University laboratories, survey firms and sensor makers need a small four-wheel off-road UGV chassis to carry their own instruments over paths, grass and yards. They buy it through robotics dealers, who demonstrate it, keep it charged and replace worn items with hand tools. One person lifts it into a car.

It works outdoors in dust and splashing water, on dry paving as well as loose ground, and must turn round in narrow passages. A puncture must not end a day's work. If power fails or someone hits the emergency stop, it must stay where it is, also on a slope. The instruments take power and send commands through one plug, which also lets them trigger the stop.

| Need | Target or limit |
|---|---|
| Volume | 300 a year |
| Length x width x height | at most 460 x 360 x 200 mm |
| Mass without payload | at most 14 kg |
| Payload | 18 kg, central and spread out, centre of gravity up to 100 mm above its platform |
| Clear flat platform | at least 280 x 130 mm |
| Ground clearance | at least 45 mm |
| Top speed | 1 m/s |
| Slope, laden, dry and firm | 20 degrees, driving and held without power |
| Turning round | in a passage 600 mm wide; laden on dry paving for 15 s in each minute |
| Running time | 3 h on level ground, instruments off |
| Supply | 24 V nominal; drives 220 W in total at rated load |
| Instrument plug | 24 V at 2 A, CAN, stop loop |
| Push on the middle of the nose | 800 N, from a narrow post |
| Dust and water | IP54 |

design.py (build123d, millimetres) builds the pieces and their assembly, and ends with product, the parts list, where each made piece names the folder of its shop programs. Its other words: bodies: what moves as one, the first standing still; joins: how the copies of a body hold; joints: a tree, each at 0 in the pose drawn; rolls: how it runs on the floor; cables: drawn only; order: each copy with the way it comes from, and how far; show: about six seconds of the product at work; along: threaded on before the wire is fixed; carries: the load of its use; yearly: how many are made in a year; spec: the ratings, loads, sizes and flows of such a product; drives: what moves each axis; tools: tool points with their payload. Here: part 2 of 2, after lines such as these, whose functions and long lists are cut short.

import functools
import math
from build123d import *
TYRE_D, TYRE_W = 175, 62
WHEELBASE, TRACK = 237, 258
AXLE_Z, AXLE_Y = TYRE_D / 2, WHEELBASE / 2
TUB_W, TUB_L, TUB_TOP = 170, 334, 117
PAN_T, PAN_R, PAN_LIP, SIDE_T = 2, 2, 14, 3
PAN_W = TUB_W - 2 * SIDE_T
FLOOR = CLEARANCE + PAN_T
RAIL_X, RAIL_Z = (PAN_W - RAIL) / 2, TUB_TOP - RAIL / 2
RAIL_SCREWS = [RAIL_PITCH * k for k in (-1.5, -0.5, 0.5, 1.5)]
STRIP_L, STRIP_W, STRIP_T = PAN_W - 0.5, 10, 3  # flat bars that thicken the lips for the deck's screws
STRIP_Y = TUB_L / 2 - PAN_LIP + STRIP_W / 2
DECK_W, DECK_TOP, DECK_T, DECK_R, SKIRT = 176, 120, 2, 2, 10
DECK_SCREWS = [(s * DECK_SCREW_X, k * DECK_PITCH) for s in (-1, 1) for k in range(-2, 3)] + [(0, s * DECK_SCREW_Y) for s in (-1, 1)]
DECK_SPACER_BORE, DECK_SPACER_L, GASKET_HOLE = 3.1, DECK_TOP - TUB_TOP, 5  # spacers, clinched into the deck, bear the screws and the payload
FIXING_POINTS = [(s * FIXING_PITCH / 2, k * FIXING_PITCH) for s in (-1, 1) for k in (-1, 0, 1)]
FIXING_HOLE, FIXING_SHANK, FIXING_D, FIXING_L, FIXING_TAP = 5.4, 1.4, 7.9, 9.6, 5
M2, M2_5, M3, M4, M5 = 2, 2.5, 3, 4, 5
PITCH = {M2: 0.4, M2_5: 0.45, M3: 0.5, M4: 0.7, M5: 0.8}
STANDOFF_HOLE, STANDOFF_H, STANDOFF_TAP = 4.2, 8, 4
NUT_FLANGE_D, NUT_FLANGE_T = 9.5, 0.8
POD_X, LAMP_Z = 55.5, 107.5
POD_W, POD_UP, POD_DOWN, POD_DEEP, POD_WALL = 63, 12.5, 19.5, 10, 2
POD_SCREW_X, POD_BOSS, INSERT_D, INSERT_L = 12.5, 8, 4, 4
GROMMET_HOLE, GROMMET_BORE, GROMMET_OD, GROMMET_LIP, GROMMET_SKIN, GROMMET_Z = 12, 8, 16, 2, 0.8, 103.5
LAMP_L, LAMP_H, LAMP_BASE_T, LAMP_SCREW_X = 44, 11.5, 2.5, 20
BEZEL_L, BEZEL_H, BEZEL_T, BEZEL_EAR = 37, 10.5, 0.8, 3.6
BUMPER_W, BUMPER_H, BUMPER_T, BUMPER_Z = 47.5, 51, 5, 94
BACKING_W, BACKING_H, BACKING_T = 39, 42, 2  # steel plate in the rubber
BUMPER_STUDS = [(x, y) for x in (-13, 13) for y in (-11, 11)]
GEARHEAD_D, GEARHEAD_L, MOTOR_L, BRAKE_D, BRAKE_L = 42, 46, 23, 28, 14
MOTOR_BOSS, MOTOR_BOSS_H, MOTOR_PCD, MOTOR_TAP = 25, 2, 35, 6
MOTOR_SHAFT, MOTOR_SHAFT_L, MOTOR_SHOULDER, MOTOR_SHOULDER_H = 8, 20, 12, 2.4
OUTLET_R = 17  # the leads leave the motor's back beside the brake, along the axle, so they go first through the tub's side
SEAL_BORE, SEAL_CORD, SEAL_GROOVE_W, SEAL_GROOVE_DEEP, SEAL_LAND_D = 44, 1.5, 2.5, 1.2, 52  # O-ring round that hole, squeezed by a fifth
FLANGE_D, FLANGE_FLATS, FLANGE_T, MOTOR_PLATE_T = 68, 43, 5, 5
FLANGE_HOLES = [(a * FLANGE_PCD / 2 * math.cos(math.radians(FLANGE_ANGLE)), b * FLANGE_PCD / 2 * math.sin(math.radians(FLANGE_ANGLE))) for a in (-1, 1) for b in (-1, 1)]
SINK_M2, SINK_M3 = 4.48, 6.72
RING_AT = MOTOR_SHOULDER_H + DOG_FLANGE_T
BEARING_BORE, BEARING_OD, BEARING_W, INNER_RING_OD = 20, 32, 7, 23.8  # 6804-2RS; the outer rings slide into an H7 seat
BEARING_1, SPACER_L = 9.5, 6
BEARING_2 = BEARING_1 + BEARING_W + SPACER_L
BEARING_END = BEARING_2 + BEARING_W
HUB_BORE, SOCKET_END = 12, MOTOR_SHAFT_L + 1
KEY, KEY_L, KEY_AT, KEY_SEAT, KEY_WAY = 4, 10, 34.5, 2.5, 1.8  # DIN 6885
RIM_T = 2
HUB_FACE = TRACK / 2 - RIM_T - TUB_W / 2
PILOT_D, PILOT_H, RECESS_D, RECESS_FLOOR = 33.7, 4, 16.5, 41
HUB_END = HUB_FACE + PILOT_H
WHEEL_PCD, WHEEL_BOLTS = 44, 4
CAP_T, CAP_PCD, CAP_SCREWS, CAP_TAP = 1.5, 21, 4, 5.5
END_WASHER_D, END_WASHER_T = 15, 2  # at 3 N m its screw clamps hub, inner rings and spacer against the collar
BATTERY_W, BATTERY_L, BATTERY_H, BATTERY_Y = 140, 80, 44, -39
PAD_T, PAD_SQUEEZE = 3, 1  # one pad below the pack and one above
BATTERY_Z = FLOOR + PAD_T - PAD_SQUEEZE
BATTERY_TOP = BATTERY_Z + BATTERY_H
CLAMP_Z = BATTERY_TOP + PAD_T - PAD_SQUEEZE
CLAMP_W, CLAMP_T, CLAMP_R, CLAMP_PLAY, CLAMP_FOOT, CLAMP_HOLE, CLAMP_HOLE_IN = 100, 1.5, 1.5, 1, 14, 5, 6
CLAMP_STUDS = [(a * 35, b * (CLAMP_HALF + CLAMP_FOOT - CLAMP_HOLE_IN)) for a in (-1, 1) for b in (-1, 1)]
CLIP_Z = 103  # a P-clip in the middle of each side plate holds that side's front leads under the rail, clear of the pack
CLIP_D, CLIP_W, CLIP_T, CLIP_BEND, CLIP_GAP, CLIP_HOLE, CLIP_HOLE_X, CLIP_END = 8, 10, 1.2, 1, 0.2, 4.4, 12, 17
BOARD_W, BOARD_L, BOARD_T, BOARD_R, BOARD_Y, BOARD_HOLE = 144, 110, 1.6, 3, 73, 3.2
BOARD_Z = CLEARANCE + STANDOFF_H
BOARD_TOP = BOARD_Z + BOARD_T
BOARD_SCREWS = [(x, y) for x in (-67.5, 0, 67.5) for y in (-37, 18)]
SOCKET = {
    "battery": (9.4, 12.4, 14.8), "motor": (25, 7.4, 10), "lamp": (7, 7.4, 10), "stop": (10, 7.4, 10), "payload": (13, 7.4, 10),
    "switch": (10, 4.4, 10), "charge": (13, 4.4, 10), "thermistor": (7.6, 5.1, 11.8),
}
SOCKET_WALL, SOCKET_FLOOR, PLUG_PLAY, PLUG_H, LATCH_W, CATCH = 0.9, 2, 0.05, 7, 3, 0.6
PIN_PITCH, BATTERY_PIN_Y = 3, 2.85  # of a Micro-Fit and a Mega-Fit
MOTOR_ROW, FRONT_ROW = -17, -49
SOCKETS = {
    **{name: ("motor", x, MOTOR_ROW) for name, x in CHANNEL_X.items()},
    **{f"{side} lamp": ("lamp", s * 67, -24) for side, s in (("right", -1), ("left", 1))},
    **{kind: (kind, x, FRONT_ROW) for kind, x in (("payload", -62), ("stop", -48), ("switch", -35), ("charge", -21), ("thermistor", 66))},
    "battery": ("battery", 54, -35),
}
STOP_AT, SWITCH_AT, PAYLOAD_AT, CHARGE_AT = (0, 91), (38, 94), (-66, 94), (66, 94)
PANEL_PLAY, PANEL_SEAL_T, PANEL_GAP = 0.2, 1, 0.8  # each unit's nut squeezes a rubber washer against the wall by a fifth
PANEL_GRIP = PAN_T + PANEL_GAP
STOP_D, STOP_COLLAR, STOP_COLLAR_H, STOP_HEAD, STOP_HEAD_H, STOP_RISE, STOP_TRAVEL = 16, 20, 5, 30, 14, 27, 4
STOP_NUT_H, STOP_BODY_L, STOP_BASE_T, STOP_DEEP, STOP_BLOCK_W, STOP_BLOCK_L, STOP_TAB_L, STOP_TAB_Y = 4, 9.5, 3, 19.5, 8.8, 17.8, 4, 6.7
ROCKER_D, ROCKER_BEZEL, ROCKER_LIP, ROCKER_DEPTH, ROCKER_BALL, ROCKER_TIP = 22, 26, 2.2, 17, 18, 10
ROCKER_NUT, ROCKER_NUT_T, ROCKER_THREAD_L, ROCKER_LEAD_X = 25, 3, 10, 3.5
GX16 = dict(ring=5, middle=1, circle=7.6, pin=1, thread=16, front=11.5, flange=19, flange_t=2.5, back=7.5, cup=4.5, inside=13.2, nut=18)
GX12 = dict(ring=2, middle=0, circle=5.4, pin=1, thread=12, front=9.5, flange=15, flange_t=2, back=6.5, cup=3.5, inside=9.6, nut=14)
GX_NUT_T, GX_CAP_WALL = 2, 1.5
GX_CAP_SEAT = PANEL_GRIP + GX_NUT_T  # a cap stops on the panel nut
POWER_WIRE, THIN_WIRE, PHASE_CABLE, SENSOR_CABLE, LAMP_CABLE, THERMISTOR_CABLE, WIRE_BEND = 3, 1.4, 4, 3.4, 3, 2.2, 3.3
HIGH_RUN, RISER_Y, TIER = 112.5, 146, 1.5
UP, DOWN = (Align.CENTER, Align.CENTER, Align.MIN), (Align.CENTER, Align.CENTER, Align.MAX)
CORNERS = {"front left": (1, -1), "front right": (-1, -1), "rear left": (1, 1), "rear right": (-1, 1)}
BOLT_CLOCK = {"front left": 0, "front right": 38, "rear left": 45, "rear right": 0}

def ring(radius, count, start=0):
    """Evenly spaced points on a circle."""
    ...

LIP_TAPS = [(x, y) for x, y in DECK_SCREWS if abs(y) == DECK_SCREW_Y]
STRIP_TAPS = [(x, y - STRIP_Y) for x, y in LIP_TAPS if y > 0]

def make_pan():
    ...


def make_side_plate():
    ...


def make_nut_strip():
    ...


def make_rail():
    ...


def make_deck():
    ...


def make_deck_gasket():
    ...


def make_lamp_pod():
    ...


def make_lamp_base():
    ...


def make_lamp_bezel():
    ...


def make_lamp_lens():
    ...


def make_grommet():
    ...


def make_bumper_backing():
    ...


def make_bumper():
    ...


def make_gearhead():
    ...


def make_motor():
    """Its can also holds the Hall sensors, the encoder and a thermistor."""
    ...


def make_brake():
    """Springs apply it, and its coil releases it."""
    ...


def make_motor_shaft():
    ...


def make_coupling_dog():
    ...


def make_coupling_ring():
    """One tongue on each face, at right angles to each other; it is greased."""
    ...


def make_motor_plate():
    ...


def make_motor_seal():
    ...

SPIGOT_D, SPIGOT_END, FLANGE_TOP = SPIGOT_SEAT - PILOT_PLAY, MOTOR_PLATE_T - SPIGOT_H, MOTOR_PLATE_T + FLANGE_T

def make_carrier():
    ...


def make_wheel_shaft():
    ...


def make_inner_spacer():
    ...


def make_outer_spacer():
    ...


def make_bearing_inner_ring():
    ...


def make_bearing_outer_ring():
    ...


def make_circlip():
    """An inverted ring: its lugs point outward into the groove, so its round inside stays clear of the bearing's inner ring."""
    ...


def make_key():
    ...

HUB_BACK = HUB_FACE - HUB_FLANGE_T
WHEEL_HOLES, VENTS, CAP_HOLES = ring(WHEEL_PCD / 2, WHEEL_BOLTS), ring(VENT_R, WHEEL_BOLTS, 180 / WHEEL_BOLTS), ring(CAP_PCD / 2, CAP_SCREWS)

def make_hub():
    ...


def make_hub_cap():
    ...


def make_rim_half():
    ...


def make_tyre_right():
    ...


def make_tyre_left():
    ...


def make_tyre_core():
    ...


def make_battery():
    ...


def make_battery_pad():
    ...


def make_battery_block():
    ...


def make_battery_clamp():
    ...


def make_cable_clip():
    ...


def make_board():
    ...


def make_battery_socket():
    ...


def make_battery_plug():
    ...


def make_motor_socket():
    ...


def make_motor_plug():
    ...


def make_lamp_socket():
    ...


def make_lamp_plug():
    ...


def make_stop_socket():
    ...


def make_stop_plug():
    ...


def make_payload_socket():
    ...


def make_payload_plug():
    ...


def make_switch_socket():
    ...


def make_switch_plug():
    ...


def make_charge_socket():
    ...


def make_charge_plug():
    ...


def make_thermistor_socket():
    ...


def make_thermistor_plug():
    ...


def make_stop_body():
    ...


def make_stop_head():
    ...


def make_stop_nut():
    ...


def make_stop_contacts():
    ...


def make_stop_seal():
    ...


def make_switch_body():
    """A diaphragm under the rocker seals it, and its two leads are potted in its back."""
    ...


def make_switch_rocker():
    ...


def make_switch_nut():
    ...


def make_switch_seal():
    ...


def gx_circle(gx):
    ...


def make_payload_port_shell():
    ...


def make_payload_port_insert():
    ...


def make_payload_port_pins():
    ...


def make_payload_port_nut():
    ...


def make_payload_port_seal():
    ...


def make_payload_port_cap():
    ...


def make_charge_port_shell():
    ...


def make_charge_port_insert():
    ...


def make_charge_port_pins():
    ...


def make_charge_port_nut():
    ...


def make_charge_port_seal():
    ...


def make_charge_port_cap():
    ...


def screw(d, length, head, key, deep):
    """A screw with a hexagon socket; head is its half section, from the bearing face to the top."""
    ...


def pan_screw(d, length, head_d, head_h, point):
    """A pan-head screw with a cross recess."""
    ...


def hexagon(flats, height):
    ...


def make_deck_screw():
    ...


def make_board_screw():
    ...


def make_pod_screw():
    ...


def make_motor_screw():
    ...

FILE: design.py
def make_end_screw():
    return screw(M5, 10, [(4.75, 0), (4.75, 0.4), (4.3, 1.1), (3.3, 2.1), (1.9, 2.75)], 3, 1.6)


def make_cap_screw():
    return screw(M2, 6, [(M2 / 2, (M2 - SINK_M2) / 2), (SINK_M2 / 2, 0)], 1.3, 0.75)


def make_lamp_screw():
    return pan_screw(1.7, 8, 3.2, 1.4, 1.35)


def make_wheel_bolt():
    with BuildPart() as bolt:
        Cylinder(M4 / 2, 16, align=DOWN)
        chamfer(bolt.edges().group_by(Axis.Z)[0], 0.45)
        add(hexagon(7, 2.8))
    return bolt.part


def make_lock_nut():
    with BuildPart() as nut:
        add(hexagon(7, 3.2))
        with Locations((0, 0, 3.2)):
            Cone(3.3, 2.8, 1.8, align=UP)
        Hole(M4 / 2)
    return nut.part


def make_flange_nut():
    with BuildPart() as nut:
        Cylinder(NUT_FLANGE_D / 2, NUT_FLANGE_T, align=UP)
        with Locations((0, 0, NUT_FLANGE_T)):
            add(make_lock_nut())
        Hole(M4 / 2)
    return nut.part


def washer(bore, outside, thickness):
    with BuildPart() as part:
        Cylinder(outside / 2, thickness, align=UP)
        Hole(bore / 2)
    return part.part


def make_end_washer():
    return washer(5.3, END_WASHER_D, END_WASHER_T)


def make_deck_spacer():
    return washer(DECK_SPACER_BORE, STANDOFF_HOLE, DECK_SPACER_L)  # its head, sunk flush in the deck, and its clinching groove are left off


def make_fixing_nut():
    """Its shank is clinched into the deck from below, and its lower end is closed."""
    with BuildPart() as nut:
        Cylinder(FIXING_HOLE / 2, FIXING_SHANK, align=UP)
        Cylinder(FIXING_D / 2, FIXING_L, align=DOWN)
        with Locations((0, 0, FIXING_SHANK)):
            Hole(M4 / 2, FIXING_TAP)
    return nut.part


def make_pod_insert():
    with BuildPart() as insert:
        Cylinder(INSERT_D / 2, INSERT_L, align=DOWN)
        Hole(M3 / 2)
    return insert.part


def make_standoff():
    with BuildPart() as standoff:
        Cylinder(STANDOFF_HOLE / 2, STANDOFF_H, align=UP)  # its head, sunk flush in the floor, and its clinching groove are left off
        with Locations((0, 0, STANDOFF_H)):
            Hole(M3 / 2, STANDOFF_TAP)
    return standoff.part


def clinch_stud(length):
    with BuildPart() as stud:
        Cylinder(M4 / 2, length, align=UP)  # its head, sunk flush in the sheet, is left off
        chamfer(stud.edges().group_by(Axis.Z)[-1], 0.45)
    return stud.part


def make_stud():
    return clinch_stud(10)


def make_clip_stud():
    return clinch_stud(12)


def make_carrier_stud():
    return clinch_stud(20)


# ---------------------------------------------------------------- places

def facing(origin, out, x_dir):
    return Plane(origin=origin, x_dir=x_dir, z_dir=out).location


def along(z, turn=0):
    return Location((0, 0, z), (0, 0, turn))


def on_each(frames, points, z, flip=False):
    return [frame * Location((x, y, z), (180 * flip, 0, 0)) for frame in frames for x, y in points]


def nose(x, z):
    return facing((x, -TUB_L / 2, z), (0, -1, 0), (1, 0, 0))


def tail(x, z):
    return facing((x, TUB_L / 2, z), (0, 1, 0), (-1, 0, 0))


def on_board(kind):
    return [Location((x, BOARD_Y + y, BOARD_TOP), (0, 0, 180)) for k, x, y in SOCKETS.values() if k == kind]


AXLES = [facing((sx * TUB_W / 2, sy * AXLE_Y, AXLE_Z), (sx, 0, 0), (0, -1, 0)) for sx, sy in CORNERS.values()]
HUBS = [axle * along(0, clock) for axle, clock in zip(AXLES, BOLT_CLOCK.values())]
WHEEL_MIDDLE = HUB_FACE + RIM_T
PODS = [nose(s * POD_X, LAMP_Z) for s in (1, -1)]
LAMPS = [pod * along(POD_DEEP) for pod in PODS]
LAMP_SCREWS, POD_SCREWS = [(-LAMP_SCREW_X, 0), (LAMP_SCREW_X, 0)], [(-POD_SCREW_X, 0), (POD_SCREW_X, 0)]
BUMPER, STOP, SWITCH = nose(0, BUMPER_Z), tail(*STOP_AT) * along(PANEL_GAP), tail(*SWITCH_AT) * along(PANEL_GAP, 90)
PAYLOAD_PORT, CHARGE_PORT = tail(*PAYLOAD_AT) * along(-PANEL_GRIP), tail(*CHARGE_AT) * along(-PANEL_GRIP)
CLAMP, BOARD = Pos(0, BATTERY_Y, FLOOR), Pos(0, BOARD_Y, BOARD_Z)
CLIPS, CLIP_BOLT = [facing((s * PAN_W / 2, 0, CLIP_Z), (-s, 0, 0), (0, 0, -1)) for s in (1, -1)], [(CLIP_HOLE_X, 0)]
CLIP_LEGS = 2 * CLIP_T + CLIP_GAP

if __name__ == "__main__":
    side_plate, rail, pod, grommet = make_side_plate(), make_rail(), make_lamp_pod(), make_grommet()
    lamp_base, lamp_bezel, lamp_lens = make_lamp_base(), make_lamp_bezel(), make_lamp_lens()
    gearhead, motor, brake, motor_shaft, motor_plate = make_gearhead(), make_motor(), make_brake(), make_motor_shaft(), make_motor_plate()
    coupling_dog, coupling_ring = make_coupling_dog(), make_coupling_ring()
    carrier, shaft, circlip, key = make_carrier(), make_wheel_shaft(), make_circlip(), make_key()
    inner_ring, outer_ring, inner_spacer, outer_spacer = make_bearing_inner_ring(), make_bearing_outer_ring(), make_inner_spacer(), make_outer_spacer()
    hub, cap, rim = make_hub(), make_hub_cap(), make_rim_half()
    tyre_left, tyre_right, tyre_core = make_tyre_left(), make_tyre_right(), make_tyre_core()
    deck_screw, board_screw, deck_spacer, insert = make_deck_screw(), make_board_screw(), make_deck_spacer(), make_pod_insert()
    fixing_nut = make_fixing_nut()
    motor_screw, end_screw, cap_screw_m2, pod_screw, lamp_screw = make_motor_screw(), make_end_screw(), make_cap_screw(), make_pod_screw(), make_lamp_screw()
    wheel_bolt, lock_nut, flange_nut, end_washer = make_wheel_bolt(), make_lock_nut(), make_flange_nut(), make_end_washer()
    standoff, stud, clip_stud, carrier_stud = make_standoff(), make_stud(), make_clip_stud(), make_carrier_stud()
    strip, seal, pad, block, clip = make_nut_strip(), make_motor_seal(), make_battery_pad(), make_battery_block(), make_cable_clip()
    motor_socket, motor_plug, lamp_socket, lamp_plug = make_motor_socket(), make_motor_plug(), make_lamp_socket(), make_lamp_plug()
    assembly = Compound(children=[
        Pos(0, 0, 0) * make_pan(),  # Pan-1
        *[facing((s * PAN_W / 2, 0, 0), (s, 0, 0), (0, s, 0)) * side_plate for s in (1, -1)],  # Side plate
        *[Location((0, s * STRIP_Y, TUB_TOP - PAN_T), (0, 0, 90 - 90 * s)) * strip for s in (1, -1)],  # Nut strip
        *[Location((s * RAIL_X, 0, RAIL_Z), (0, 0, 90 - 90 * s)) * rail for s in (1, -1)],  # Rail
        *[facing((s * TUB_W / 2, y, RAIL_Z), (s, 0, 0), (0, 1, 0)) * deck_screw for s in (1, -1) for y in RAIL_SCREWS],  # Rail screw
        *[place * carrier_stud for place in on_each(AXLES, FLANGE_HOLES, -SIDE_T)],  # Carrier stud
        Pos(0, 0, TUB_TOP) * make_deck_gasket(),  # Deck gasket-1
        *[Pos(x, y, TUB_TOP) * deck_spacer for x, y in DECK_SCREWS],  # Deck spacer
        Pos(0, 0, DECK_TOP) * make_deck(),  # Deck-1
        *[Pos(x, y, DECK_TOP - DECK_T) * fixing_nut for x, y in FIXING_POINTS],  # Fixing nut
        *[Pos(x, y, DECK_TOP) * deck_screw for x, y in DECK_SCREWS],  # Deck screw
        *[place * pod for place in PODS],  # Lamp pod
        *[place * insert for place in on_each(PODS, POD_SCREWS, 0, flip=True)],  # Pod insert
        *[place * pod_screw for place in on_each(PODS, POD_SCREWS, -PAN_T, flip=True)],  # Pod screw
        *[nose(s * POD_X, GROMMET_Z) * grommet for s in (1, -1)],  # Grommet
        *[place * lamp_base for place in LAMPS],  # Lamp base
        *[place * lamp_bezel for place in LAMPS],  # Lamp bezel
        *[place * lamp_lens for place in LAMPS],  # Lamp lens
        *[place * lamp_screw for place in on_each(LAMPS, LAMP_SCREWS, LAMP_BASE_T + BEZEL_T)],  # Lamp screw
        BUMPER * make_bumper(),  # Bumper-1
        BUMPER * make_bumper_backing(),  # Bumper backing-1
        *[place * stud for place in on_each([BUMPER], BUMPER_STUDS, BACKING_T, flip=True)],  # Bumper stud
        *[place * lock_nut for place in on_each([BUMPER], BUMPER_STUDS, -PAN_T, flip=True)],  # Bumper nut
        *[place * gearhead for place in AXLES],  # Gearhead
        *[place * motor for place in AXLES],  # Motor
        *[place * brake for place in AXLES],  # Brake
        *[place * motor_shaft for place in HUBS],  # Motor shaft
        *[place * motor_plate for place in AXLES],  # Motor plate
        *[place * along(SEAL_GROOVE_DEEP - SEAL_CORD / 2) * seal for place in AXLES],  # Motor seal
        *[place * motor_screw for place in on_each(AXLES, ring(MOTOR_PCD / 2, 4, 45), MOTOR_PLATE_T)],  # Motor screw
        *[place * along(MOTOR_SHOULDER_H) * coupling_dog for place in HUBS],  # Coupling dog
        *[place * along(RING_AT) * coupling_ring for place in HUBS],  # Coupling ring
        *[place * carrier for place in AXLES],  # Carrier
        *[place * flange_nut for place in on_each(AXLES, FLANGE_HOLES, FLANGE_TOP)],  # Carrier nut
        *[place * along(z) * outer_ring for place in AXLES for z in (BEARING_1, BEARING_2)],  # Bearing outer ring
        *[place * along(z) * inner_ring for place in HUBS for z in (BEARING_1, BEARING_2)],  # Bearing inner ring
        *[place * along(BEARING_1 + BEARING_W) * outer_spacer for place in AXLES],  # Outer spacer
        *[place * along(BEARING_1 + BEARING_W) * inner_spacer for place in HUBS],  # Inner spacer
        *[place * along(BEARING_END) * circlip for place in AXLES],  # Circlip
        *[place * shaft for place in HUBS],  # Wheel shaft
        *[place * Location((HUB_BORE / 2 - KEY_SEAT, 0, KEY_AT), (0, 90, 0)) * key for place in HUBS],  # Key
        *[place * hub for place in HUBS],  # Hub
        *[place * along(RECESS_FLOOR) * end_washer for place in HUBS],  # End washer
        *[place * along(RECESS_FLOOR + END_WASHER_T) * end_screw for place in HUBS],  # End screw
        *[place * along(HUB_END) * cap for place in HUBS],  # Hub cap
        *[place * cap_screw_m2 for place in on_each(HUBS, CAP_HOLES, HUB_END + CAP_T)],  # Cap screw
        *[place * wheel_bolt for place in on_each(HUBS, WHEEL_HOLES, HUB_BACK, flip=True)],  # Wheel bolt
        *[place * along(WHEEL_MIDDLE, 90) * side * rim for place in HUBS for side in (Rot(0, 0, 0), Rot(0, 0, 90) * Rot(180, 0, 0))],  # Rim half
        *[AXLES[k] * along(WHEEL_MIDDLE) * tyre_left for k in (0, 3)],  # Tyre left
        *[AXLES[k] * along(WHEEL_MIDDLE) * tyre_right for k in (1, 2)],  # Tyre right
        *[place * along(WHEEL_MIDDLE) * tyre_core for place in AXLES],  # Tyre core
        *[place * flange_nut for place in on_each(HUBS, WHEEL_HOLES, WHEEL_MIDDLE + RIM_T)],  # Wheel nut
        *[Pos(0, BATTERY_Y, z) * pad for z in (FLOOR, CLAMP_Z - PAD_T)],  # Battery pad
        *[facing((s * PAN_W / 2, BATTERY_Y, BATTERY_Z + BATTERY_H / 2), (-s, 0, 0), (0, 1, 0)) * block for s in (1, -1)],  # Battery block
        Pos(0, BATTERY_Y, BATTERY_Z) * make_battery(),  # Battery-1
        CLAMP * make_battery_clamp(),  # Battery clamp-1
        *[place * stud for place in on_each([CLAMP], CLAMP_STUDS, -PAN_T)],  # Clamp stud
        *[place * lock_nut for place in on_each([CLAMP], CLAMP_STUDS, CLAMP_T)],  # Clamp nut
        *[place * clip_stud for place in on_each(CLIPS, CLIP_BOLT, -SIDE_T)],  # Clip stud
        *[place * clip for place in CLIPS],  # Cable clip
        *[place * lock_nut for place in on_each(CLIPS, CLIP_BOLT, CLIP_LEGS)],  # Clip nut
        *[place * standoff for place in on_each([BOARD], BOARD_SCREWS, -STANDOFF_H)],  # Standoff
        BOARD * make_board(),  # Board-1
        *[place * board_screw for place in on_each([BOARD], BOARD_SCREWS, BOARD_T)],  # Board screw
        *[place * motor_socket for place in on_board("motor")],  # Motor socket
        *[place * motor_plug for place in on_board("motor")],  # Motor plug
        *[place * lamp_socket for place in on_board("lamp")],  # Lamp socket
        *[place * lamp_plug for place in on_board("lamp")],  # Lamp plug
        on_board("battery")[0] * make_battery_socket(),  # Battery socket-1
        on_board("battery")[0] * make_battery_plug(),  # Battery plug-1
        on_board("stop")[0] * make_stop_socket(),  # Stop socket-1
        on_board("stop")[0] * make_stop_plug(),  # Stop plug-1
        on_board("payload")[0] * make_payload_socket(),  # Payload socket-1
        on_board("payload")[0] * make_payload_plug(),  # Payload plug-1
        on_board("switch")[0] * make_switch_socket(),  # Switch socket-1
        on_board("switch")[0] * make_switch_plug(),  # Switch plug-1
        on_board("charge")[0] * make_charge_socket(),  # Charge socket-1
        on_board("charge")[0] * make_charge_plug(),  # Charge plug-1
        on_board("thermistor")[0] * make_thermistor_socket(),  # Thermistor socket-1
        on_board("thermistor")[0] * make_thermistor_plug(),  # Thermistor plug-1
        STOP * make_stop_body(),  # Stop body-1
        STOP * make_stop_head(),  # Stop head-1
        STOP * along(-PANEL_SEAL_T) * make_stop_seal(),  # Stop seal-1
        STOP * make_stop_nut(),  # Stop nut-1
        STOP * make_stop_contacts(),  # Stop contacts-1
        SWITCH * make_switch_body(),  # Switch body-1
        SWITCH * make_switch_rocker(),  # Switch rocker-1
        SWITCH * along(-PANEL_SEAL_T) * make_switch_seal(),  # Switch seal-1
        SWITCH * make_switch_nut(),  # Switch nut-1
        PAYLOAD_PORT * make_payload_port_shell(),  # Payload port shell-1
        PAYLOAD_PORT * make_payload_port_insert(),  # Payload port insert-1
        PAYLOAD_PORT * make_payload_port_pins(),  # Payload port pins-1
        PAYLOAD_PORT * make_payload_port_seal(),  # Payload port seal-1
        PAYLOAD_PORT * along(PANEL_GAP) * make_payload_port_nut(),  # Payload port nut-1
        PAYLOAD_PORT * make_payload_port_cap(),  # Payload port cap-1
        CHARGE_PORT * make_charge_port_shell(),  # Charge port shell-1
        CHARGE_PORT * make_charge_port_insert(),  # Charge port insert-1
        CHARGE_PORT * make_charge_port_pins(),  # Charge port pins-1
        CHARGE_PORT * make_charge_port_seal(),  # Charge port seal-1
        CHARGE_PORT * along(PANEL_GAP) * make_charge_port_nut(),  # Charge port nut-1
        CHARGE_PORT * make_charge_port_cap(),  # Charge port cap-1
    ])


# ---------------------------------------------------------------- product

def copies(name, count, unit=0):
    """The names of one unit's copies, where each unit has that many."""
    return [f"{name}-{unit * count + k + 1}" for k in range(count)]


def made(folder, material, finish, **more):
    return {"folder": folder, "material": material, "finish": finish, **more}


def bought(name, material, finish, grams, **more):
    return {"bought": name, "material": material, "finish": finish, "grams": grams, **more}


def stainless(name):
    return {"bought": name, "material": "stainless steel 304", "finish": "stainless steel"}


def patched(name):
    """A stainless screw, bought with a polyamide patch (DIN 267-28) that locks and seals its thread; the patch isn't drawn"""
    return stainless(name)


def panel_seal(bore, outside, grams):
    return bought(f"flat sealing washer {bore} x {outside} x {PANEL_SEAL_T}, EPDM", "rubber EPDM", "black rubber", grams)


def thread(d, start, end, male=False, pitch=None):
    return {"male": male, "d": d, "pitch": pitch or PITCH[d], "from": list(start), "to": list(end)}


def put(what, way, travel):
    return {"put": [what] if isinstance(what, str) else what, "from": list(way), "travel": travel}


def led(what, *path):
    return {"put": what, "path": [list(move) for move in path]}


def first(*what):
    return {"put": list(what)}


def group(name, *steps):
    return {"group": name, "steps": list(steps)}


YELLOW, GREY, BLACK = "#e0a414 paint", "#4a4b4f paint", "#1c1c1e paint"
GEARMOTOR = "planetary gear motor 42 mm, flat brushless, 24 V 50 W, 51:1, 109 rpm, 3 N m, with Hall sensors, encoder, thermistor and a spring-applied brake of 0.08 N m, 2.4 W"
FLANGE_NUT = "flanged nylon-insert lock nut M4, 7 across flats, flange 9.5, 5.8 high, stainless"
LAMP = "LED marker lamp 44 x 11.5, white, 24 V 1 W"
STOP_BUTTON = "emergency stop button 16 mm, short body, 30 mm head, twist release, 2 NC, 1 A 30 V DC, IP65"
MAIN_SWITCH = "sealed round rocker switch, thread M22 x 1, on-off, 10 A 30 V DC, IP65, with leads"
PAYLOAD_GX, CHARGE_GX = "GX aviation connector, 16 mm panel socket, 6 pins, 125 V, 5 A", "GX aviation connector, 12 mm panel socket, 2 pins, 125 V, 5 A"
TYRES = ["Tyre left-1", "Tyre right-1", "Tyre right-2", "Tyre left-2"]  # by corner; left and right are the hands of the tread
WHEELS = [f"{corner} wheel" for corner in CORNERS]
TOP, BELOW, AHEAD, BEHIND = (0, 0, 1), (0, 0, -1), (0, -1, 0), (0, 1, 0)
# Each kind of socket and plug: what it is, and its grams
CONNECTORS = {
    "battery": ("Mega-Fit, 2-way, 23 A a pin", 3), "motor": ("Micro-Fit 3.0, 14-way in two rows, 5 A a pin", 2.6), "lamp": ("Micro-Fit 3.0, 2-way in two rows, 5 A a pin", 0.6),
    "stop": ("Micro-Fit 3.0, 4-way in two rows, 5 A a pin", 1), "payload": ("Micro-Fit 3.0, 6-way in two rows, 5 A a pin", 1.3),
    "switch": ("Micro-Fit 3.0, 2-way in one row, 5 A a pin", 0.6), "charge": ("Micro-Fit 3.0, 3-way in one row, 5 A a pin", 0.8), "thermistor": ("SL, 2-way, 3 A a pin", 0.5),
}
PLUGGED = [(kind.title(), len(on_board(kind))) for kind in CONNECTORS]

PIECES = {
    "Pan": made("pan", "mild steel S235", YELLOW, threads=[thread(M2_5, (x, y, TUB_TOP), (x, y, TUB_TOP - PAN_T)) for x, y in LIP_TAPS]),
    "Side plate": made("side_plate", "mild steel S235", YELLOW),
    "Nut strip": made("nut_strip", "mild steel S235", YELLOW, threads=[thread(M2_5, (x, y, 0), (x, y, -STRIP_T)) for x, y in STRIP_TAPS]),
    "Rail": made("rail", "aluminium 6061-T6", "aluminium"),
    "Deck": made("deck", "steel DC01", GREY),
    "Deck gasket": made("deck_gasket", "foam", "black foam"),
    "Lamp pod": made("lamp_pod", "ASA", "#2e2f32 plastic"),
    "Bumper": made("bumper", "rubber EPDM", "#38393c rubber"),
    "Bumper backing": made("bumper_backing", "mild steel S235", "zinc steel"),
    "Motor plate": made("motor_plate", "aluminium 6061-T6", "#333437 anodised"),
    "Carrier": made("carrier", "aluminium 6061-T6", "#333437 anodised"),
    "Coupling dog": made("coupling_dog", "steel C45", "blackened steel"),
    "Coupling ring": made("coupling_ring", "phosphor bronze", "bronze"),
    "Wheel shaft": made("wheel_shaft", "steel C45", "blackened steel"),
    "Inner spacer": made("inner_spacer", "free-cutting steel 11SMnPb30", "blackened steel"),
    "Outer spacer": made("outer_spacer", "aluminium 6061-T6", "aluminium"),
    "Hub": made("hub", "steel C45", "zinc steel"),
    "Hub cap": made("hub_cap", "stainless steel 304", "stainless steel"),
    "Rim half": made("rim_half", "steel DC01", BLACK),
    "Tyre left": made("tyre_left", "rubber NR", "black rubber"),
    "Tyre right": made("tyre_right", "rubber NR", "black rubber"),
    "Tyre core": made("tyre_core", "foam", "grey foam"),
    "Battery pad": made("battery_pad", "foam", "black foam"),
    "Battery block": made("battery_block", "foam", "black foam"),
    "Battery clamp": made("battery_clamp", "steel DC01", "zinc steel"),
    "Board": made("board", "FR4", "green"),
    "Gearhead": bought(GEARMOTOR, "steel and zinc", "steel", 330, threads=[thread(M3, (x, y, 0), (x, y, -MOTOR_TAP)) for x, y in ring(MOTOR_PCD / 2, 4, 45)]),
    "Motor": bought(GEARMOTOR, "steel and copper", "blackened steel", 150),
    "Brake": bought(GEARMOTOR, "steel and copper", "zinc steel", 50),
    "Motor shaft": bought(GEARMOTOR, "steel C45", "steel", 16),
    "Bearing outer ring": {"bought": "BEARING 6804"},
    "Bearing inner ring": {"bought": "BEARING 6804"},
    "Circlip": bought("bore circlip with inverted lugs, Seeger JV 32 x 1.2, groove 33.7 x 1.3", "spring steel", "blackened spring steel", 2.3),
    "Key": bought("parallel key DIN6885 A 4 x 4 x 10, steel C45", "steel C45", "bright steel", 1.2),
    "End washer": bought("heavy washer DIN 7349 M5, 15 x 2, 200 HV, zinc steel", "steel", "zinc steel", 2.4),
    "Motor seal": {"bought": "ORING 44x1.5", "material": "rubber NBR"},
    "Deck spacer": bought("self-clinching spacer, plain bore 3.1, 3 long, for a 4.2 hole, stainless", "stainless steel 420", "stainless steel", 0.17),
    "Fixing nut": bought("self-clinching blind nut M4, closed end, 9.6 long below the sheet, thread 5 deep, for a 5.4 hole, stainless", "stainless steel 304", "stainless steel", 3.5, threads=[thread(M4, (0, 0, FIXING_SHANK), (0, 0, FIXING_SHANK - FIXING_TAP))]),
    "Cable clip": bought("nylon P-clip 8 mm, 10 wide, M4, black", "PA6", "black plastic", 0.75, flexible=True),
    "Lamp base": bought(LAMP, "ABS", "#2e2f32 plastic", 3),
    "Lamp bezel": bought(LAMP, "stainless steel 304", "chrome", 1),
    "Lamp lens": bought(LAMP, "PC", "white plastic", 1),
    "Grommet": bought("rubber grommet, blind, for a 12 mm hole, 12 x 8, 2 mm panel", "rubber", "black rubber", 1, flexible=True),
    "Battery": bought("lithium-ion battery pack 7S2P, 25.2 V 7 Ah, 20 A, 30 A for 10 s, with protection board and thermistor", "lithium cells in shrink sleeve", "#2456b0 plastic", 850),
    **{f"{kind.title()} socket": bought(f"board socket, Molex {name}", "PA6-GF30", "black plastic", grams) for kind, (name, grams) in CONNECTORS.items()},
    **{f"{kind.title()} plug": bought(f"latching plug, Molex {name}", "PA6", "white plastic", grams) for kind, (name, grams) in CONNECTORS.items()},
    "Stop body": bought(STOP_BUTTON, "PA6", "black plastic", 5, threads=[thread(STOP_D, (0, 0, -STOP_BODY_L), (0, 0, -0.5), True, 1)]),
    "Stop head": bought(STOP_BUTTON, "PA6", "red plastic", 6),
    "Stop nut": bought(STOP_BUTTON, "PA6", "grey plastic", 1.5, threads=[thread(STOP_D, (0, 0, -PANEL_GRIP - STOP_NUT_H), (0, 0, -PANEL_GRIP), False, 1)]),
    "Stop contacts": bought(STOP_BUTTON, "PA6", "grey plastic", 5),
    "Stop seal": panel_seal(STOP_D, STOP_COLLAR, 0.14),
    "Switch body": bought(MAIN_SWITCH, "PA6", "black plastic", 6, threads=[thread(ROCKER_D, (0, 0, -ROCKER_THREAD_L), (0, 0, -0.5), True, 1)]),
    "Switch rocker": bought(MAIN_SWITCH, "PC", "black plastic", 2),
    "Switch nut": bought(MAIN_SWITCH, "PA6", "black plastic", 0.6, threads=[thread(ROCKER_D, (0, 0, -PANEL_GRIP - ROCKER_NUT_T), (0, 0, -PANEL_GRIP), False, 1)]),
    "Switch seal": panel_seal(ROCKER_D, ROCKER_BEZEL, 0.18),
    **{f"{port} port {part}": entry for port, name, gx, grams in (("Payload", PAYLOAD_GX, GX16, (9.6, 1.2, 1, 1.4, 6)), ("Charge", CHARGE_GX, GX12, (5.2, 0.6, 0.2, 1, 4))) for part, entry in (
        ("shell", bought(name, "zinc alloy, nickel plated", "nickel", grams[0], threads=[thread(gx["thread"], (0, 0, 0), (0, 0, gx["front"]), True, 1)])),
        ("insert", bought(name, "phenolic", "black plastic", grams[1])),
        ("pins", bought(name, "brass, silver plated", "brass", grams[2])),
        ("seal", panel_seal(gx["thread"], gx["flange"], 0.1)),
        ("nut", bought(name, "brass, nickel plated", "nickel", grams[3], threads=[thread(gx["thread"], (0, 0, PAN_T), (0, 0, PAN_T + GX_NUT_T), False, 1)])),
        ("cap", bought(f"screw-on dust cap M{gx['thread']} x 1, with a rubber liner", "zinc alloy, nickel plated", "nickel", grams[4], threads=[thread(gx["thread"], (0, 0, GX_CAP_SEAT), (0, 0, gx["front"]), False, 1)])),
    )},
    "Deck screw": patched("ISO4762 M2.5x8"),
    "Rail screw": patched("ISO4762 M2.5x8"),
    "Board screw": patched("ISO4762 M3x5"),
    "Pod screw": patched("ISO4762 M3x6"),
    "Motor screw": patched("ISO10642 M3x10"),
    "End screw": patched("ISO7380 M5x10"),
    "Cap screw": patched("ISO10642 M2x6"),
    "Wheel bolt": patched("ISO4017 M4x16"),
    "Lamp screw": stainless("TAPPING 1.7x8"),
    **{f"{use} nut": stainless("ISO10511 M4") for use in ("Bumper", "Clamp", "Clip")},
    **{f"{use} nut": bought(FLANGE_NUT, "stainless steel 304", "stainless steel", 1.3, threads=[thread(M4, (0, 0, 0), (0, 0, M4))]) for use in ("Wheel", "Carrier")},
    "Carrier stud": {"bought": "STUD M4x20"},
    "Bumper stud": {"bought": "STUD M4x10"},
    "Clamp stud": {"bought": "STUD M4x10"},
    "Clip stud": {"bought": "STUD M4x12"},
    "Pod insert": {"bought": "INSERT M3x4"},
    "Standoff": bought("self-clinching standoff M3 x 8, closed end, thread 4 deep, zinc steel", "zinc steel", "zinc steel", 0.72, threads=[thread(M3, (0, 0, STANDOFF_H), (0, 0, STANDOFF_H - STANDOFF_TAP))]),
}

TURNING = {
    "Motor shaft": 1, "Coupling dog": 1, "Coupling ring": 1, "Wheel shaft": 1, "Bearing inner ring": 2, "Inner spacer": 1, "Key": 1, "Hub": 1, "End washer": 1, "End screw": 1,
    "Hub cap": 1, "Cap screw": CAP_SCREWS, "Wheel bolt": WHEEL_BOLTS, "Rim half": 2, "Tyre core": 1, "Wheel nut": WHEEL_BOLTS,
}


def corner_joins(k):
    n = k + 1
    return [
        *[[stud, f"Side plate-{k % 2 + 1}", "press"] for stud in copies("Carrier stud", 4, k)],
        *[[inner, f"Wheel shaft-{n}", "press"] for inner in copies("Bearing inner ring", 2, k)],
        [f"Circlip-{n}", f"Carrier-{n}", "snap"],
        *[[TYRES[k], half, "clamp"] for half in copies("Rim half", 2, k)],
    ]


def drive_steps(k):
    """One gearmotor and its wheel bearings go into the tub's side."""
    n, out = k + 1, (list(CORNERS.values())[k][0], 0, 0)
    back, key_way = (-out[0], 0, 0), tuple(round(v, 4) for v in Plane(HUBS[k]).x_dir)
    bearings = [list(pair) for pair in zip(copies("Bearing outer ring", 2, k), copies("Bearing inner ring", 2, k))]
    return [
        group(
            f"gearmotor {n}", first(f"Motor plate-{n}"), put(f"Motor seal-{n}", back, 10),
            put([f"Gearhead-{n}", f"Motor-{n}", f"Brake-{n}", f"Motor shaft-{n}"], back, 30), put(copies("Motor screw", 4, k), out, 20),
        ),
        put(f"@gearmotor {n}", out, 95), put(f"Coupling dog-{n}", out, 25), put(f"Coupling ring-{n}", out, 25),
        group(
            f"carrier {n}", first(f"Carrier-{n}"), put(bearings[0], out, 35), put([f"Outer spacer-{n}", f"Inner spacer-{n}"], out, 30), put(bearings[1], out, 25),
            put(f"Circlip-{n}", out, 15), put(f"Wheel shaft-{n}", back, 50), led([f"Key-{n}"], [3 * v for v in key_way], [20 * v for v in out]),
        ),
        put(f"@carrier {n}", out, 30), put(copies("Carrier nut", 4, k), out, 25),  # on a film of flange sealant
    ]


def wheel_steps(k):
    n, out = k + 1, (list(CORNERS.values())[k][0], 0, 0)
    back, (outer, inner) = (-out[0], 0, 0), copies("Rim half", 2, k)
    return [
        group(f"hub {n}", first(f"Hub-{n}"), put(copies("Wheel bolt", WHEEL_BOLTS, k), back, 25)),
        put(f"@hub {n}", out, 25), put(f"End washer-{n}", out, 15), put(f"End screw-{n}", out, 25),
        put(f"Hub cap-{n}", out, 15), put(copies("Cap screw", CAP_SCREWS, k), out, 15),
        group(f"wheel {n}", first(f"Tyre core-{n}"), put(TYRES[k], out, 65), put(inner, back, 40), put(outer, out, 40)),
        put(f"@wheel {n}", out, 60), put(copies("Wheel nut", WHEEL_BOLTS, k), out, 35),
    ]


def side_steps(k):
    """The studs are pressed into a side plate while it is still flat on the bench."""
    n, sx = k + 1, 1 - 2 * k
    studs = copies("Carrier stud", 4, k) + copies("Carrier stud", 4, k + 2)
    return [group(f"side {n}", first(f"Side plate-{n}"), put(studs, (-sx, 0, 0), 25), put(f"Clip stud-{n}", (sx, 0, 0), 15)), put(f"@side {n}", (sx, 0, 0), 20)]


def panel_steps(name, unit, seal, nut, way):
    """A unit goes through the rear wall with its seal on, and its nut comes from the other side."""
    other = tuple(-v for v in way)
    return [group(name, first(*unit), put(seal, other, 25)), put(f"@{name}", way, 30), put(nut, other, 15)]

# The nose and the rear wall are fitted while the tub is empty. With the deck off, the battery lifts out once its clamp is off, and no lead is moved
ORDER = [
    first("Pan-1"), put(copies("Standoff", 6) + copies("Clamp stud", 4), BELOW, 15),
    *[led([f"Nut strip-{n}"], (0, -15 * s, 0), (0, 0, 20)) for n, s in ((1, 1), (2, -1))],
    *side_steps(0), *side_steps(1),  # the tub is then welded, its lips are tapped, and it is coated
    put(copies("Grommet", 2), AHEAD, 15),
    # the bumper's rubber isn't put on but moulded onto the backing
    group("bumper", first("Bumper backing-1"), put(copies("Bumper stud", 4), AHEAD, 15), put("Bumper-1", AHEAD, 10)),
    put("@bumper", AHEAD, 15), put(copies("Bumper nut", 4), BEHIND, 25),
    # the inserts aren't put in but stand on the mould's pins
    *[step for k in (0, 1) for step in (group(f"pod {k + 1}", first(f"Lamp pod-{k + 1}"), put(copies("Pod insert", 2, k), BEHIND, 10)), put(f"@pod {k + 1}", AHEAD, 20))],
    led(copies("Pod screw", 4), (0, 20, 0), (0, 0, 25)),
    *[put([f"Lamp base-{n}", f"Lamp bezel-{n}", f"Lamp lens-{n}"], AHEAD, 15) for n in (1, 2)], put(copies("Lamp screw", 4), AHEAD, 15),
    *panel_steps("stop", ["Stop body-1", "Stop head-1"], "Stop seal-1", "Stop nut-1", BEHIND), put("Stop contacts-1", AHEAD, 15),
    *panel_steps("switch", ["Switch body-1", "Switch rocker-1"], "Switch seal-1", "Switch nut-1", BEHIND),
    *[step for port in ("Payload port", "Charge port") for step in panel_steps(port.lower(), [f"{port} {part}-1" for part in ("shell", "insert", "pins")], f"{port} seal-1", f"{port} nut-1", AHEAD)],
    put(["Payload port cap-1", "Charge port cap-1"], BEHIND, 15),
    put(copies("Rail", 2), TOP, 20), put(copies("Rail screw", 4), (1, 0, 0), 15), put(copies("Rail screw", 4, 1), (-1, 0, 0), 15),
    group("board", first("Board-1"), put([name for kind, count in PLUGGED for name in copies(f"{kind} socket", count)], TOP, 10)),
    put("@board", TOP, 70), put(copies("Board screw", 6), TOP, 70),
    *[step for k in range(4) for step in drive_steps(k)],
    *[put(f"{piece}-{n}", (-s, 0, 0), 20) for n, s in ((1, 1), (2, -1)) for piece in ("Cable clip", "Clip nut")],
    put("Battery pad-1", TOP, 70), *[led([f"Battery block-{n}"], (-15 * s, 0, 0), (0, 0, 70)) for n, s in ((1, 1), (2, -1))], put("Battery-1", TOP, 70),
    group("clamp", first("Battery clamp-1"), put("Battery pad-2", BELOW, 55)), put("@clamp", TOP, 70), put(copies("Clamp nut", 4), TOP, 70),
    put([name for kind, count in PLUGGED if kind != "Battery" for name in copies(f"{kind} plug", count)], TOP, 65), put("Battery plug-1", TOP, 65),
    *[step for k in range(4) for step in wheel_steps(k)],
    put("Deck gasket-1", TOP, 65),
    group("deck", first("Deck-1"), put(copies("Deck spacer", len(DECK_SCREWS)), TOP, 10), put(copies("Fixing nut", len(FIXING_POINTS)), BELOW, 15)),
    put("@deck", TOP, 70), put(copies("Deck screw", len(DECK_SCREWS)), TOP, 20),
]


def wire(d, colour, *corners):
    """A lead in the tub, by the corners of its run; each corner is rounded."""
    run = FilletPolyline(*corners, radius=WIRE_BEND * d).wire().order_edges()
    marks = [(edge @ t, edge % t) for edge in run for t in (0, 0.5)] + [(run[-1] @ 1, run[-1] % 1)]
    return {"d": d, "finish": f"{colour} plastic", "through": [["chassis", [round(v, 2) for v in at], [round(v, 3) for v in way]] for at, way in marks]}


def down_to(name, level, dx=0, dy=0):
    """The last two corners of a lead: over its plug, and on it."""
    kind, x, y = SOCKETS[name]
    return [(x + dx, BOARD_Y + y + dy, z) for z in (level, BOARD_TOP + SOCKET[kind][2] + PLUG_H)]


def along_side(sx, aside, above, *ends):
    """The corners of a lead's run under the rail, by its place in the P-clip."""
    return [(sx * (PAN_W / 2 - CLIP_T - CLIP_D / 2 + aside), y, CLIP_Z + above) for y in ends]


def by_motor(sx, sy, x, r, angle):
    """A point at a radius from a motor's axis, and at an angle from upright toward the middle of the tub."""
    return (sx * x, sy * (AXLE_Y - r * math.sin(math.radians(angle))), AXLE_Z + r * math.cos(math.radians(angle)))


def motor_leads(corner, sx, sy):
    """The rear leads turn forward to their plug. The front ones turn back over their motor, and pass the pack along the side plate."""
    back, leads = TUB_W / 2 - GEARHEAD_L - MOTOR_L, []
    for d, colour, outlet, crest, outward, in_clip, from_y, (dx, dy) in (
        (PHASE_CABLE, "black", -25, (27, 46), [], (-1.6, -1.1), -98, (-5, -1.9)),
        (SENSOR_CABLE, "grey", -75, (24.5, -10), [40], (-0.2, 2.3), -87, (5, 1.9)),
    ):
        turn = back - WIRE_BEND * d - 0.1
        run = [by_motor(sx, sy, x, OUTLET_R, outlet + 90 * (sy > 0)) for x in (back, turn)]
        if sy < 0:
            run += [by_motor(sx, sy, x, *crest) for x in (turn, *outward)] + along_side(sx, *in_clip, from_y, BOARD_Y + MOTOR_ROW + dy)
        else:
            run.append((sx * turn, AXLE_Y - GEARHEAD_D + 6, run[-1][2]))
        leads.append(wire(d, colour, *run, *down_to(corner, run[-1][2], sx * dx, dy)))
    return leads


def lamp_lead(side, sx):
    """Through the grommet, over the front motor and through the clip; its contacts are latched into the plug after threading."""
    out = [(sx * POD_X, y - TUB_L / 2, GROMMET_Z) for y in (-POD_DEEP, PAN_LIP)]
    over = [by_motor(sx, -1, *place) for place in ((60, 30, -38), (68, 25, 18))]
    beside = along_side(sx, 2.3, -0.8, -92, 1.2 * CLIP_W) + along_side(sx, 2.3, -10, 2.4 * CLIP_W)  # it dips under the motor's leads
    return wire(LAMP_CABLE, "black", *out, *over, *beside, *down_to(f"{side} lamp", AXLE_Z))


def wall_leads(name, place, terminals, colours, spread, riser=RISER_Y):
    """From a unit in the rear wall, up behind the rear motors and over them. Solder joints are potted, which also seals the ports' backs."""
    leads, middle = [], place.position
    for terminal, colour in zip(terminals, colours):
        x, y, z = (place * Pos(terminal)).position
        tier = TIER if z > middle.Z - 0.5 else -TIER
        dx = 0 if abs(x - middle.X) < 0.5 else math.copysign(spread, x - middle.X)
        leads.append(wire(THIN_WIRE, colour, (x, y, z), (x, riser + tier, z), (x, riser + tier, HIGH_RUN + tier), *down_to(name, HIGH_RUN + tier, dx, -tier * (len(terminals) > 2))))
    return leads


def cups(gx):
    return [(x, y, -gx["back"] - gx["cup"]) for x, y in gx_circle(gx)]


def battery_leads():
    """From the top of the pack, beside its clamp. The red lead runs under the black one, to the plug's front pin."""
    return [
        wire(d, colour, *[(SOCKETS[name][1] + aside, BATTERY_Y + BATTERY_L / 2 - 10, z) for z in (BATTERY_TOP, level)], *down_to(name, level, 0, dy))
        for name, d, colour, aside, level, dy in (
            ("battery", POWER_WIRE, "red", 1.3, HIGH_RUN - POWER_WIRE, -BATTERY_PIN_Y),
            ("battery", POWER_WIRE, "black", 4.7, HIGH_RUN, BATTERY_PIN_Y),
            ("thermistor", THERMISTOR_CABLE, "white", 0, HIGH_RUN, 0),
        )
    ]


CABLES = [
    *battery_leads(), lamp_lead("left", 1), lamp_lead("right", -1),
    *[lead for corner, signs in CORNERS.items() for lead in motor_leads(corner, *signs)],
    *wall_leads("stop", STOP, [(a * STOP_BLOCK_W / 2, b * STOP_TAB_Y, -STOP_DEEP - STOP_TAB_L) for a in (-1, 1) for b in (-1, 1)], ("yellow", "yellow", "orange", "orange"), PIN_PITCH / 2, RISER_Y - 8),
    *wall_leads("switch", SWITCH, [(0, s * ROCKER_LEAD_X, -ROCKER_DEPTH) for s in (-1, 1)], ("red", "red"), PIN_PITCH / 2, RISER_Y - 2),
    *wall_leads("payload", PAYLOAD_PORT, cups(GX16), ("black", "red", "yellow", "white", "green", "yellow"), PIN_PITCH),
    *wall_leads("charge", CHARGE_PORT, cups(GX12), ("red", "black"), PIN_PITCH),
]

product = {
    "name": "Four-wheel skid-steer UGV chassis",
    "yearly": 300,
    "pieces": PIECES,
    "bodies": {
        "chassis": ["Pan-1"],
        **{wheel: [TYRES[k]] + [copy for name, count in TURNING.items() for copy in copies(name, count, k)] for k, wheel in enumerate(WHEELS)},
        "stop button": ["Stop head-1"],
        "rocker": ["Switch rocker-1"],
    },
    "joins": [
        *[["Pan-1", side, "weld"] for side in copies("Side plate", 2)],  # TIG, along the outside corners
        *[["Pan-1", strip, "weld"] for strip in copies("Nut strip", 2)],  # TIG tacks, along the lip's edge
        *[[copy, "Pan-1", "press"] for copy in copies("Standoff", 6) + copies("Clamp stud", 4)],  # clinched, as all studs are: the sheet flows into a groove under the head
        *[[stud, "Bumper backing-1", "press"] for stud in copies("Bumper stud", 4)],
        *[[f"Clip stud-{n}", f"Side plate-{n}", "press"] for n in (1, 2)],
        *[[spacer, "Deck-1", "press"] for spacer in copies("Deck spacer", len(DECK_SCREWS))],
        *[[nut, "Deck-1", "press"] for nut in copies("Fixing nut", len(FIXING_POINTS))],
        *[[f"Lamp pod-{k + 1}", insert, "overmould"] for k in (0, 1) for insert in copies("Pod insert", 2, k)],  # knurled
        *[[copy, "Pan-1", "snap"] for copy in copies("Grommet", 2)],
        ["Bumper-1", "Bumper backing-1", "overmould"],
        *[[f"{port} port shell-1", f"{port} port insert-1", "crimp"] for port in ("Payload", "Charge")],  # the socket's maker fixes the insert in its shell
        *[[f"{pad}-1", "Pan-1", "glue"] for pad in ("Battery pad", "Deck gasket")],  # self-adhesive; the gasket also sticks to the rails and side plates
        ["Battery pad-2", "Battery clamp-1", "glue"],
        *[[f"Battery block-{n}", f"Side plate-{n}", "glue"] for n in (1, 2)],
        *[[name, "Board-1", "solder"] for kind, count in PLUGGED for name in copies(f"{kind} socket", count)],
        *[[f"{kind} plug-{n + 1}", f"{kind} socket-{n + 1}", "snap"] for kind, count in PLUGGED for n in range(count)],
        *[join for k in range(4) for join in corner_joins(k)],
    ],
    "joints": [
        *[{"name": wheel, "type": "hinge", "on": "chassis", "moves": wheel, "at": [sx * TRACK / 2, sy * AXLE_Y, AXLE_Z], "axis": [1, 0, 0]} for wheel, (sx, sy) in zip(WHEELS, CORNERS.values())],
        # the pressed head latches inside the unit and is freed by a twist, which is left out
        {"name": "stop", "type": "slide", "on": "chassis", "moves": "stop button", "at": [STOP_AT[0], TUB_L / 2 + PANEL_GAP + STOP_RISE, STOP_AT[1]], "axis": AHEAD, "range": [0, STOP_TRAVEL]},
        {"name": "main switch", "type": "hinge", "on": "chassis", "moves": "rocker", "at": [SWITCH_AT[0], TUB_L / 2 + PANEL_GAP, SWITCH_AT[1]], "axis": BELOW, "range": [0, 2 * ROCKER_TIP]},
    ],
    # 0.082 N m at 2.3 A, through 51:1 at 72 %; the drivers limit the current to 4.5 A, driving and braking
    # Duty: 3 N m without a break, a laden skid turn for 15 s and the peak for 10 s in each minute; the thermistors of motors and pack turn the current down
    # Without power each brake holds 4.1 N m at its wheel
    "drives": [{"joint": wheel, "by": [f"Gearhead-{k + 1}", f"Motor shaft-{k + 1}"], "rated": 3, "peak": 5.8, "speed": 655, "brake": True} for k, wheel in enumerate(WHEELS)],
    "rolls": {"along": AHEAD, "wheels": [[wheel, tyre] for wheel, tyre in zip(WHEELS, TYRES)]},
    "tools": [{"on": "Deck-1", "at": [0, 0, DECK_TOP], "payload_kg": 18}],
    "carries": [{"on": ["Deck-1"], "newtons": 177}],
    # Rails
    #   battery, 25.2 V 7 Ah, 20 A and 30 A for 10 s: two 2.5 mm2 leads to the board's 23 A socket, and a 25 A blade fuse
    #   VM, from that fuse by a 30 A 30 V DC relay, 9.2 A rated, 18 A peak: the four motor drivers. It is precharged through 100 ohm, and a comparator holds the relay open until then
    #   +24V, from that fuse by a 5 A fuse and the 10 A main switch, on two 0.5 mm2 leads, 3 A. Its branches have their own fuses: payload port 2.5 A, stop loop 1 A, lamps 0.25 A, logic 0.5 A
    #   +5V, TPS5430, 0.3 A: the drivers' logic and, by a 0.5 A fuse, Hall sensors and encoders
    #   +3V3, AMS1117, 0.1 A: STM32F103, CAN transceiver and the stop's gate
    #   charge port, 28.7 V 2 A, which leaves the pack room for braking energy: two leads, diode and 3 A fuse, to the battery's side of the main switch
    # Loads and inputs
    #   each motor, 2.3 A rated, 4.5 A peak: an AMT49413 with six MOSFETs (60 V 35 A), by three 0.5 mm2 cores of its black cable and pins 12 to 14 of its 5 A plug; each wheel drives and brakes by itself, into the pack
    #   each brake, 0.1 A: from the stop's second contact and a low-side MOSFET, by two more cores of that cable and pins 6 and 7
    #   each motor's Hall sensors, encoder and thermistor: to its AMT49413, and to a timer and an analogue input of the STM32, by its grey cable and the plug's other pins
    #   the pack's thermistor: to an analogue input of the STM32, by a two-core cable
    #   stop loop: out and back through the payload port, for a button on top of the payload or a radio stop, so that a pulled plug also stops the robot; then the stop button's two NC contacts, by four leads
    #     the first feeds the relay's coil and the precharge, and cuts VM; the second feeds the brakes and enables the drivers; the STM32 reads both, and doesn't start again by itself
    #     the brakes also drop, and the drivers let go, when the supply fails or a comparator finds VM over 32 V
    #   commands: by CAN, through the payload port, on an angled plug; the STM32's firmware isn't part of this design
    #   the payload port's leads at the board's plug: 1 ground, black; 4 supply, red; 2 and 5 stop loop, yellow; 3 CAN low, green; 6 CAN high, white
    #   each lamp, 1 W: a low-side MOSFET, by a two-core cable through its grommet
    "cables": CABLES,
    "order": ORDER,
    "show": [
        {"move": {"main switch": 2 * ROCKER_TIP}, "seconds": 0.4},
        {"light": True, "seconds": 0.4},
        {"move": {"roll": 550}, "seconds": 1.8},
        {"move": {wheel: 360 * sx for wheel, (sx, _) in zip(WHEELS, CORNERS.values())}, "seconds": 1.6},
        {"move": {"roll": 0}, "seconds": 1.8},
    ],
    "spec": {
        "size": [TRACK + TYRE_W, WHEELBASE + TYRE_D, TYRE_D],
        "grams": 12000,
        "volts": 24, "watts": 220, "run_hours": 3,  # the four motors at rated load; the hours are an estimate for level ground
        "loads": [{"on": "Bumper-1", "newtons": 800, "way": BEHIND}],  # three times the push of the stalled drives
    },
}
